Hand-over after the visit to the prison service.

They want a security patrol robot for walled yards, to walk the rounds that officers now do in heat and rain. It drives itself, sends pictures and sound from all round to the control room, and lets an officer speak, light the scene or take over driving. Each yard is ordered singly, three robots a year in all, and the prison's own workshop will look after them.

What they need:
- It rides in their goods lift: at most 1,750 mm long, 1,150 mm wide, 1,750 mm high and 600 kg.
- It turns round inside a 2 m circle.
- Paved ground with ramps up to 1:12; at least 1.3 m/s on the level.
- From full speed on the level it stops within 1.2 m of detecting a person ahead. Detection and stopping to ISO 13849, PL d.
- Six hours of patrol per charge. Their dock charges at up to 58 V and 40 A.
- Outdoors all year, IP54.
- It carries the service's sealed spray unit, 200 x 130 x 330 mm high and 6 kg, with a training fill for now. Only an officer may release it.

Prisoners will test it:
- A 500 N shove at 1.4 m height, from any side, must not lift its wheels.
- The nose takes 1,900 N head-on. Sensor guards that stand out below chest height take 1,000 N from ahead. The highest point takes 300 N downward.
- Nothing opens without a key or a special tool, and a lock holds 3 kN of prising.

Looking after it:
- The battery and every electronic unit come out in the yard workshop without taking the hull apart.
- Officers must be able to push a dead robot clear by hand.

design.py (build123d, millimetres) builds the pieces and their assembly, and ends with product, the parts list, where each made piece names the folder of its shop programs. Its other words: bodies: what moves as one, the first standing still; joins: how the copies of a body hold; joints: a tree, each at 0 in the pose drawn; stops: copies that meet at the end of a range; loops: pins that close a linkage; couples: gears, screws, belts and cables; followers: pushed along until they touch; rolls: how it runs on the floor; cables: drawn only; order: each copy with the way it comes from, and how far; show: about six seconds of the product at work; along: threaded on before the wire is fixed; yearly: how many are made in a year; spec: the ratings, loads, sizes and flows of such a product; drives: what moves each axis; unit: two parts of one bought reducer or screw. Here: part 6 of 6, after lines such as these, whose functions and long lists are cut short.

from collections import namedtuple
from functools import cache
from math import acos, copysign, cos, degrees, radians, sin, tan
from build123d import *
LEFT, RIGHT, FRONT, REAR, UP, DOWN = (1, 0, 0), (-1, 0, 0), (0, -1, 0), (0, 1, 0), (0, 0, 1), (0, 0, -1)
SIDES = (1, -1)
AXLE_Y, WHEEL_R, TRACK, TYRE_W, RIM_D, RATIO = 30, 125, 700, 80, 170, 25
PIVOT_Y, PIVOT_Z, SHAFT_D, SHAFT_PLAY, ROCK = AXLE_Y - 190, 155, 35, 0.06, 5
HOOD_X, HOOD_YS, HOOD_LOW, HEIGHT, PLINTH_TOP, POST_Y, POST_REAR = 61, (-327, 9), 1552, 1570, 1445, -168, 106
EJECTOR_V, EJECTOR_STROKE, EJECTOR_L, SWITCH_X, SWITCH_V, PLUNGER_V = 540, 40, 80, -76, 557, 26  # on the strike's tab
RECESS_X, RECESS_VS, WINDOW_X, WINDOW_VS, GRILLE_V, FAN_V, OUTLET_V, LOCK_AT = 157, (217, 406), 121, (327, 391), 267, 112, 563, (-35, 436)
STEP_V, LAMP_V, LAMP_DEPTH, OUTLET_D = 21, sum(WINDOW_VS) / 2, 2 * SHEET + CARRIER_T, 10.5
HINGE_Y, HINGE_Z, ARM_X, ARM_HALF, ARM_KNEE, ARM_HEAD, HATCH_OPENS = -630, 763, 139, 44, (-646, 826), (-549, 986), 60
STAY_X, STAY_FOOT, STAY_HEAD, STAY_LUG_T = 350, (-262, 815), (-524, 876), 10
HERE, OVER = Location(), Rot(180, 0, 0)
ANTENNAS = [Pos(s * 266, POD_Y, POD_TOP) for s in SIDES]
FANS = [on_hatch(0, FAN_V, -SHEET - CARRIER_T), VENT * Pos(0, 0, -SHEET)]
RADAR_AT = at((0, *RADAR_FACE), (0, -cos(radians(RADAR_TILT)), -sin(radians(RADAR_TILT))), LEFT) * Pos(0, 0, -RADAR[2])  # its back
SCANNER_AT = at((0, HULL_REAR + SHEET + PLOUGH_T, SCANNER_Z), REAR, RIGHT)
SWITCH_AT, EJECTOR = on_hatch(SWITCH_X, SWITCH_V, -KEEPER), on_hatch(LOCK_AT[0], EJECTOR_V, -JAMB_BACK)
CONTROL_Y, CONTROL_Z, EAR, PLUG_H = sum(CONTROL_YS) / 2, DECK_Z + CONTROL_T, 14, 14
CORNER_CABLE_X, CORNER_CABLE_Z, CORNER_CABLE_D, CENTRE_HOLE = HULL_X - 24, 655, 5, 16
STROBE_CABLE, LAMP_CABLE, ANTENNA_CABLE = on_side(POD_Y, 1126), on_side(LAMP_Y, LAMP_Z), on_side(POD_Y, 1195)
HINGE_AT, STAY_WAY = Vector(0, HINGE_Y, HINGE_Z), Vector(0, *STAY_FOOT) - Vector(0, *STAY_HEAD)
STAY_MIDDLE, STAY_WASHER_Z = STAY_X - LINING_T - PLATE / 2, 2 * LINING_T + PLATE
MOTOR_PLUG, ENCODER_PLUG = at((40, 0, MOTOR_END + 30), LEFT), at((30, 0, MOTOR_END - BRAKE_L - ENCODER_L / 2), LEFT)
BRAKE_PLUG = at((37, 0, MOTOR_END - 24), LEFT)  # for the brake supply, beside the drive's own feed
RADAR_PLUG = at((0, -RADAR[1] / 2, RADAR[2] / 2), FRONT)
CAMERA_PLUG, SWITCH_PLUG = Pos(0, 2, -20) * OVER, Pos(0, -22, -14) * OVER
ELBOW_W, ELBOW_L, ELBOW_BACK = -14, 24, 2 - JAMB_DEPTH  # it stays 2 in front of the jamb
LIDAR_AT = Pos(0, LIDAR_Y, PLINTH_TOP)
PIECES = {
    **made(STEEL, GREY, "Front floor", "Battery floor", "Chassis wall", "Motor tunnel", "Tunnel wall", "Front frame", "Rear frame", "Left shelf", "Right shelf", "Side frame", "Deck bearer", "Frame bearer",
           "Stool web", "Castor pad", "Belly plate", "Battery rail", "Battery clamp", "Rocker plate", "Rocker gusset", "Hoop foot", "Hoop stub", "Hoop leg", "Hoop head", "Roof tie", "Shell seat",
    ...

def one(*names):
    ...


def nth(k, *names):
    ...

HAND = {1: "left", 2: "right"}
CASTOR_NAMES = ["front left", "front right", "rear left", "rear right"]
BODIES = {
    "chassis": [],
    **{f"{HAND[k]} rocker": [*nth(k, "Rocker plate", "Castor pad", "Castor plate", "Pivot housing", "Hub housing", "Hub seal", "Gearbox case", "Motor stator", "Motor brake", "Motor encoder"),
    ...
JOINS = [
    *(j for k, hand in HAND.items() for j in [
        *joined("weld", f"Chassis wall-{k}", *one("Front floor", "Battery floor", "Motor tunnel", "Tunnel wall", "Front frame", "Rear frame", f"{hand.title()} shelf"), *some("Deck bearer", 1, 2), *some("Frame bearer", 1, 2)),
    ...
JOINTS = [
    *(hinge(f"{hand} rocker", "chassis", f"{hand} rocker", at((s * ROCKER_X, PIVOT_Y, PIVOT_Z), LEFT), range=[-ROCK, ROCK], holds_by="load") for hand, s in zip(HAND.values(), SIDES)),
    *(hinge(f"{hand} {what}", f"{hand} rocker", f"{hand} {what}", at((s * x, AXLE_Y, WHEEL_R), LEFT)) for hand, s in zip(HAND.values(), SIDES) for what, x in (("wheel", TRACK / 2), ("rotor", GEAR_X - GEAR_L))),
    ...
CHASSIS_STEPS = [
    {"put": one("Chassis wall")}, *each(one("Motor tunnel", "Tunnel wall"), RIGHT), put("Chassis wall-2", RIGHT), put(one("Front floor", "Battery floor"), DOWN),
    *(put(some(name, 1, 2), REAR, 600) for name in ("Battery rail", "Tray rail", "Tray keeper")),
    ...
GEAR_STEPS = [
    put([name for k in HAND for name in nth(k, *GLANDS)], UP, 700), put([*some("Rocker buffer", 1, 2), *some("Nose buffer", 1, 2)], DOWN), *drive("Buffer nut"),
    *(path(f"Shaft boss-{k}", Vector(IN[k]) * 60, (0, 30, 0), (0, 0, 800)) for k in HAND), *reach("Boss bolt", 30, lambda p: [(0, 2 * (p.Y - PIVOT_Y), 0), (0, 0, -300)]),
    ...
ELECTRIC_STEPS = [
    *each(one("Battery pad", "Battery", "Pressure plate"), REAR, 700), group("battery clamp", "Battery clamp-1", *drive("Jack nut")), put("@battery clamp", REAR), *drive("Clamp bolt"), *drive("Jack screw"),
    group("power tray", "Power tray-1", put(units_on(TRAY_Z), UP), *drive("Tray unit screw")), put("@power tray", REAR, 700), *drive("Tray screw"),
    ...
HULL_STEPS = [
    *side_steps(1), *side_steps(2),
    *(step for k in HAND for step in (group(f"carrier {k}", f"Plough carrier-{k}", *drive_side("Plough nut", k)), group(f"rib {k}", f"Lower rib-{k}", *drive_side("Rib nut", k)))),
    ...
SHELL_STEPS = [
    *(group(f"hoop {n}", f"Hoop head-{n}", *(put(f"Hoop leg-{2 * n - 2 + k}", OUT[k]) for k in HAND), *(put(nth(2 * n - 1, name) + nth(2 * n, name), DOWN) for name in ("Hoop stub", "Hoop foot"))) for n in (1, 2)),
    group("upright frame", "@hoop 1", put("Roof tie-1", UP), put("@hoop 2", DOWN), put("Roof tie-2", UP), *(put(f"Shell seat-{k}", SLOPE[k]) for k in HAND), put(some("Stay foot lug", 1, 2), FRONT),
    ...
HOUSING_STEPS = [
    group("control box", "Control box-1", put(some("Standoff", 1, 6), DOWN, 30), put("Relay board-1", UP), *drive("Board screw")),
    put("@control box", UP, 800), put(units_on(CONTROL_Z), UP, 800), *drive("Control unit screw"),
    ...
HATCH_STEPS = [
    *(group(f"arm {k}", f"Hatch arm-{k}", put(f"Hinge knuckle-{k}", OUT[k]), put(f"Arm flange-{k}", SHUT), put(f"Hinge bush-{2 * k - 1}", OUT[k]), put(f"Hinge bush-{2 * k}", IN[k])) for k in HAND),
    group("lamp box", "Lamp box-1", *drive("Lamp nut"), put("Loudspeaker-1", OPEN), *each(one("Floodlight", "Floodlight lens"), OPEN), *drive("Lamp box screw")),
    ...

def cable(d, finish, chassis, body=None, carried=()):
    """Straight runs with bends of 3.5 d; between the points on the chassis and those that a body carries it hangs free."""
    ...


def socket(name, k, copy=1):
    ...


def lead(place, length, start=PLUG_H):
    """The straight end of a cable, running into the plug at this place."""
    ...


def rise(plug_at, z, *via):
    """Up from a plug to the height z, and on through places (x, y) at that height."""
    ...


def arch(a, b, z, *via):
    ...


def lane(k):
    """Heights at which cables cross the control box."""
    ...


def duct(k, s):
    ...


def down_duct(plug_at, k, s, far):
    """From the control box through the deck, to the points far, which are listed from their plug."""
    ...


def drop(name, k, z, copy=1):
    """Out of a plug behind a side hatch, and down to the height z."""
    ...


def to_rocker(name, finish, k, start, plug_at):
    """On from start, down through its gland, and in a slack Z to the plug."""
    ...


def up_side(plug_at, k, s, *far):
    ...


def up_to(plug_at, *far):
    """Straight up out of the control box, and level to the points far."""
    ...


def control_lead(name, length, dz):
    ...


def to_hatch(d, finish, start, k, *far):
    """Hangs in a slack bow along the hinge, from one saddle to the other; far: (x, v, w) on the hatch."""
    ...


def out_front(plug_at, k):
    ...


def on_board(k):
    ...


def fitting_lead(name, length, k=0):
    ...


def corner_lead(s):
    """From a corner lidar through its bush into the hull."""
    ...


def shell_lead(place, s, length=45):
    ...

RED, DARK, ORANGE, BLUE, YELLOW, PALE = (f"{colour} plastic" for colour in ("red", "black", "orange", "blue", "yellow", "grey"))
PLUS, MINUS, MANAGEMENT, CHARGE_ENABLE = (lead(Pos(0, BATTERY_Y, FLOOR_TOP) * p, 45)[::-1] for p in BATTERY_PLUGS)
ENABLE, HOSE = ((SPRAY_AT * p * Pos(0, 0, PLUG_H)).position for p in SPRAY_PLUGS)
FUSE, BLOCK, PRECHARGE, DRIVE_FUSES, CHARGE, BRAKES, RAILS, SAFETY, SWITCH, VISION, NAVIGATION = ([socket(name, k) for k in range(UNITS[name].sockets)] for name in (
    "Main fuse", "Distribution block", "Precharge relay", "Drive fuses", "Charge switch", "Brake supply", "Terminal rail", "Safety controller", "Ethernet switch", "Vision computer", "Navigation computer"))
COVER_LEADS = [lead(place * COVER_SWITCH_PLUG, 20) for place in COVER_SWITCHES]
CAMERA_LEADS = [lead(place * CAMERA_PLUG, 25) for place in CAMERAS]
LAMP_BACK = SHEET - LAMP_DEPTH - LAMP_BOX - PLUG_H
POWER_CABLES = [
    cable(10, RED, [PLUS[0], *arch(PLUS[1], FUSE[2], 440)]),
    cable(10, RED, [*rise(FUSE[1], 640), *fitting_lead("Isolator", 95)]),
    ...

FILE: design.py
DRIVE_CABLES = [
    *(to_rocker("Motor gland", ORANGE, k, drop("Servo drive", 1, 400, k), MOTOR_PLUG) for k in HAND),
    *(to_rocker("Encoder gland", "green plastic", k, drop("Servo drive", 0, 370, k), ENCODER_PLUG) for k in HAND),
    *(to_rocker("Brake gland", YELLOW, k, rise(BRAKES[k - 1], 425 + 20 * k), BRAKE_PLUG) for k in HAND),
    *(cable(5, finish, down_duct(SAFETY[first + k], n + 1, s, drop("Servo drive", n, 480, k))) for k, s in zip(HAND, SIDES) for n, first, finish in ((2, 0, PALE), (3, 19, "green plastic"))),
    *(cable(4, YELLOW, down_duct(SAFETY[2 + k], 5 + k, -1, rise(socket("Contactor", 1, k), 570 + 8 * k, (-60, 225)))) for k in HAND),
    cable(4, YELLOW, down_duct(SAFETY[15], 5, -1, rise(PRECHARGE[0], 570))),
    cable(4, YELLOW, down_duct(SAFETY[10], 6, 1, rise(BRAKES[2], 560))),
    cable(4, YELLOW, down_duct(SAFETY[22], 10, 1, rise(CHARGE[5], 590, (100, 240)))),
    cable(5, YELLOW, [*rise(BRAKES[4], 580, duct(9, 1)), (*duct(9, 1), 963), *control_lead("Brake release", 250, 3)]),
    cable(4, YELLOW, [*control_lead("Brake release", 25, -4)[::-1], *control_lead("Stop button", 25, -4)]),
]
SIGNAL_CABLES = [
    *(cable(5, BLUE, arch(a, b, lane(k))) for k, (a, b) in enumerate((
        (SWITCH[4], VISION[5]), (SWITCH[5], NAVIGATION[0]), (SWITCH[6], socket("Radio router", 0)), (NAVIGATION[1], socket("Inertial unit", 0)),
        (NAVIGATION[2], SAFETY[5]), (NAVIGATION[3], on_board(1)), (NAVIGATION[4], socket("Audio amplifier", 1))))),
    cable(5, BLUE, down_duct(NAVIGATION[5], 8, -1, [MANAGEMENT[0], *rise(MANAGEMENT[1], 450, (-130, 560), (-280, 450))])),
    cable(4, PALE, down_duct(NAVIGATION[7], 9, -1, [*fitting_lead("Rear sonar", 60)[::-1], (0, 480, 660), (-60, 220, 660)])),
    *(cable(CORNER_CABLE_D, DARK, down_duct(SWITCH[k], 0, s, corner_lead(s))) for k, s in zip(HAND, SIDES)),
    cable(5, YELLOW, down_duct(socket("Radar evaluator", 0), 2, 1, [*lead(RADAR_AT * RADAR_PLUG, 45)[::-1], (60, -100, 530)])),
    cable(6, YELLOW, down_duct(SAFETY[6], 2, -1, [*lead(SCANNER_AT * OVER, 26)[::-1], (0, 632, 490), (-130, 545, 500), (-245, 500, 500)])),
    *(cable(4, YELLOW, arch(socket(name, k), SAFETY[12 + n], lane(n))) for n, (name, k) in enumerate((("Radar evaluator", 1), ("Tilt sensor", 0), ("Radio stop", 0)))),
    cable(3, DARK, up_side(socket("Radio stop", 1), 6, 1, *(p + Vector(0, 4.2, 0) for p in (shell_lead(ANTENNA_CABLE, 1)[0], *lead(ANTENNAS[0] * OVER, 38))))),
    *(cable(4, YELLOW, down_duct(SAFETY[15 + k], 11, s, COVER_LEADS[k - 1][::-1])) for k, s in zip(HAND, SIDES)),
    cable(4, YELLOW, down_duct(SAFETY[18], 10, -1, [*COVER_LEADS[2][::-1], (-230, 520, COVER_LEADS[2][0].Z)])),
    cable(4, YELLOW, up_to(SAFETY[19], *COVER_LEADS[3])),
    cable(6, DARK, up_side(SWITCH[0], 1, -1, (-110, -110, 1330), (0, -110, 1330), (0, -160, 1405), *lead(LIDAR_AT * OVER, 26))),
    cable(4, DARK, up_side(VISION[0], 2, -1, (-110, -150, 1320), *CAMERA_LEADS[0])),
    *(cable(4, DARK, up_side(VISION[k], 3, s, *CAMERA_LEADS[k])) for k, s in zip(HAND, SIDES)),
    cable(4, DARK, [*rise(VISION[3], 1080), (-30, 420, 1250), *CAMERA_LEADS[3]]),
    *(cable(5, DARK, up_side(socket("Radio router", k), 4, s, *shell_lead(ANTENNA_CABLE, s)[:1], *lead(ANTENNAS[k - 1] * OVER, 38))) for k, s in zip(HAND, SIDES)),
    *(cable(5, YELLOW, up_to(SAFETY[8 + k], *control_lead(name, 45, 3))) for k, name in enumerate(("Stop button", "Key switch"))),
    cable(4, YELLOW, up_side(SAFETY[0], 0, 1, (200, -170, 1130), *lead(SWITCH_AT * SWITCH_PLUG, 45))),
    cable(4, YELLOW, up_side(SAFETY[7], 1, 1, (200, -150, 1120), *rise(ENABLE, 1120)[::-1])),
]
LAMP_CABLES = [
    *(cable(5, DARK, up_side(on_board(n + k), n + 2, s, *shell_lead(place, s))) for n, place in ((3, STROBE_CABLE), (5, LAMP_CABLE)) for k, s in zip(HAND, SIDES)),
    cable(3, DARK, up_to(on_board(8), *((FANS[1] * Pos(x, 0, -9)).position for x in (300, 40)))),
    to_hatch(5, DARK, out_front(on_board(2), 0), 0, (-185, 215, -100), (-70, LAMP_V, LAMP_BACK - 22), (0, LAMP_V, LAMP_BACK - 22), (0, LAMP_V, LAMP_BACK)),
    to_hatch(5, DARK, out_front(socket("Audio amplifier", 0), 1), 1, (-100, 200, LAMP_BACK - 22), (0, GRILLE_V, LAMP_BACK - 22), (0, GRILLE_V, LAMP_BACK)),
    to_hatch(3, DARK, out_front(on_board(3), 2), 2, (-110, 165, -40), (-80, FAN_V, -18), (-40, FAN_V, -18)),
    to_hatch(4, DARK, out_front(VISION[4], 3), 3, (0, 150, -60), (0, STEP_V, -60), (0, STEP_V, -PLUG_H)),
    to_hatch(6, "clear", rise(HOSE, 1140, (204, HOSE.Y)) + [(204, HOSE.Y, 797)], 4, (55, 200, -104), (55, 440, -104), (55, 440, ELBOW_W), (0, 500, ELBOW_W), (0, OUTLET_V - ELBOW_L, ELBOW_W)),
]
product = {
    "name": "Prison patrol robot",
    "yearly": 3,
    "pieces": PIECES,
    "bodies": BODIES,
    "joins": JOINS,
    "joints": JOINTS,
    "stops": [*({"joint": f"{hand} rocker", "at": s * ROCK, "between": nth(k, "Rocker plate", buffer)} for k, hand in HAND.items() for s, buffer in zip(SIDES, ("Rocker buffer", "Nose buffer"))),
              *({"joint": "hatch", "at": HATCH_OPENS, "between": [f"Stay-{k}", f"Stay pin-{2 * k - 1}"]} for k in HAND),
              *({"joint": "ejector", "at": end, "between": one("Ejector rod", "Ejector barrel")} for end in (0, EJECTOR_STROKE))],
    "followers": [{"joint": "ejector", "between": one("Ejector rod", "Hatch carrier"), "toward": 1}],
    "loops": [{"type": "slot", "between": [f"{hand} stay", "chassis"], "at": (s * STAY_MIDDLE, *STAY_FOOT), "axis": LEFT, "along": tuple(STAY_WAY.normalized())}
              for hand, s in zip(HAND.values(), SIDES)],
    "couples": [{"follows": f"{hand} rotor", "drive": f"{hand} wheel", "ratio": RATIO, "between": nth(k, "Gearbox input", "Gearbox output"), "unit": True} for k, hand in HAND.items()],
    # 2.4 Nm x 25 x 0.94; the peak is what the gearbox bears; 3000 rpm / 25 is 1.57 m/s
    "drives": [{"joint": f"{hand} wheel", "by": nth(k, "Motor stator", "Motor rotor"), "rated": 56, "peak": 120, "speed": 720, "brake": True} for k, hand in HAND.items()],
    "rolls": {"along": FRONT, "wheels": [*([f"{hand} wheel", f"Tyre-{k}"] for k, hand in HAND.items()), *([f"{name} castor", f"Castor wheel-{k}"] for k, name in enumerate(CASTOR_NAMES, 1))]},
    # Rails. 51.2 V: battery plus, 100 A fuse, isolator, distribution block; battery minus straight to the block (single cores, 16 mm2). From there, each behind its fuse:
    #   80 A through two contactors in series to the drive fuses, and 30 A on from there to each servo drive, which has its own black return (6 mm2); 15 A to each converter by a two-core cable.
    #   Precharge: the first contactor closes, the relay's 47 ohm bridge the second for 1 s (1.2 A into 4 mF), and the second closes once the link stands at 90 %.
    #   Charging, 40 A: socket and docking contacts end at the charge switch, on the battery's side of the isolator. It joins an inlet to the battery only while that inlet's pilot
    #   and the battery's charge enable are both on; otherwise pads and pins are dead. The charger stands at the dock: there is no mains on board.
    #   24 V 15 A: converter, terminal rail, both computers, amplifier, relay board, brake supply, safety controller (which feeds radar evaluator, rear scanner, tilt sensor and radio stop).
    #   12 V 15 A: converter, terminal rail, switch (which feeds the three lidars), router.
    # Motors, 20 A and 45 A peak: each from its servo drive by the orange cable (4 x 2.5 mm2), whose extra pair takes the drive's 24 V output to the brake.
    # Encoders: green cable to the same drive, and a second green one on from there to the safety controller.
    # Brake release: the brake supply's own battery reaches both brakes, through diodes, only while the sprung key is held over and the stop button's third contact, in series with it, is shut.
    #   It needs nothing else alive; let go, or with the button pressed, the brakes close. The safety controller keeps the torque off meanwhile.
    # Safety controller. Inputs: radar, rear scanner, speed and direction of each wheel, tilt sensor, charge switch, stop button, the guard's radio stop, key switch, brake supply, tamper switch,
    #   four cover switches, and the contactors' mirror contacts. Outputs: both contactor coils, precharge relay, each drive (safe torque off, 24 V and the navigation computer's bus),
    #   the choice of fields, and the spray unit's enable, which the remote operator gives. It alone picks the field, by the wheels' speed and direction; all are 1.2 m wide:
    #     ahead of the plough, 1.4 m up to 1.5 m/s and 0.6 m up to 0.8 m/s; behind the hull, 0.3 m up to 0.3 m/s, the limit in reverse and at the corners in a turn on the spot;
    #     up to 0.1 m/s, for the last 0.3 m into the dock or up to a gate, 0.05 m. From 2 degrees of tilt the limit is 0.5 m/s.
    #   A field stops only travel toward it, by the motors at 1.5 m/s2 (0.4 on a slope), and frees it when it is clear; contactors and spray enable stay on.
    #   An emergency stop or an open cover runs the same ramp, watched, then drops torque and contactors, and the brakes close on standing wheels; the spray enable goes at once.
    #   If the link to the operator is silent for 0.3 s, the robot stops by the same ramp and the spray enable goes.
    #   With 0.15 s of response the robot stops in 0.98 m from 1.5 m/s, and in 0.39 m down a 1:10 ramp; either asks a grip of 0.34 at most, to be tested on wet concrete.
    #   With a plug in the charging socket the torque stays off; with the dock's pilot on, the robot may only creep forward, once the charge switch has opened.
    # Switch: three lidars, both computers, router; its free port, under the cap, is for service. Vision computer: four cameras and the step camera. Router: two antennas; radio stop: the left one.
    # Navigation computer: inertial unit, rear sonar, battery management, safety controller, relay board, amplifier (loudspeaker); by lidars and sonar it steers clear before a field trips.
    # Relay board: floodlight, strobes, side lamps, both fans.
    # Cables are tied to frame and saddles every 200; the ties aren't drawn
    "cables": [*POWER_CABLES, *DRIVE_CABLES, *SIGNAL_CABLES, *LAMP_CABLES],
    # Service: with the rear door off and its scanner unplugged, battery and power tray (fuses, contactors, charge switch, brake supply) slide out. Drives and converters come straight out through
    #   the side hatches; computers, safety controller, 24 V and 12 V fuses and board straight up, with the cap off; the radar through the deck's hand hole, behind the front hatch.
    #   With the skirt off, a bottle jack stands under a jack pad, 173 above the floor, and a wheel comes out through its arch. With the belly plate off and the shaft drawn, a rocker drops out whole.
    # Lifting and lashing: four grade 8 eye bolts M10, 1 t each, take the place of the corner bolts; the slings hang upright from a spreader frame, 1.4 kN each.
    "order": [*CHASSIS_STEPS, *GEAR_STEPS, *ELECTRIC_STEPS, *HULL_STEPS, *SHELL_STEPS, *HATCH_STEPS, *HOUSING_STEPS],
    "show": [{"move": {"roll": 1200}, "seconds": 1.8}, {"light": True, "seconds": 0.6}, {"move": {"roll": 1050, **{f"{name} swivel": 180 for name in CASTOR_NAMES}}, "seconds": 0.7},
             {"move": {"roll": 700}, "seconds": 1.6}, {"move": {"lock": 90}, "seconds": 0.4}, {"move": {"hatch": HATCH_OPENS}, "seconds": 1}],
    "spec": {"size": [None, None, HEIGHT], "grams": 510000, "volts": 51.2, "watts": 2050, "ip": 54, "run_hours": 6,
             # the drives' full push on the plough, a knock on a lidar guard, and a hand on the lidar hood
             "loads": [{"on": "Plough wedge-1", "newtons": 1900, "way": REAR}, {"on": "Guard band-1", "newtons": 1000, "way": REAR}, {"on": "Lidar hood-1", "newtons": 300, "way": DOWN}]},
}
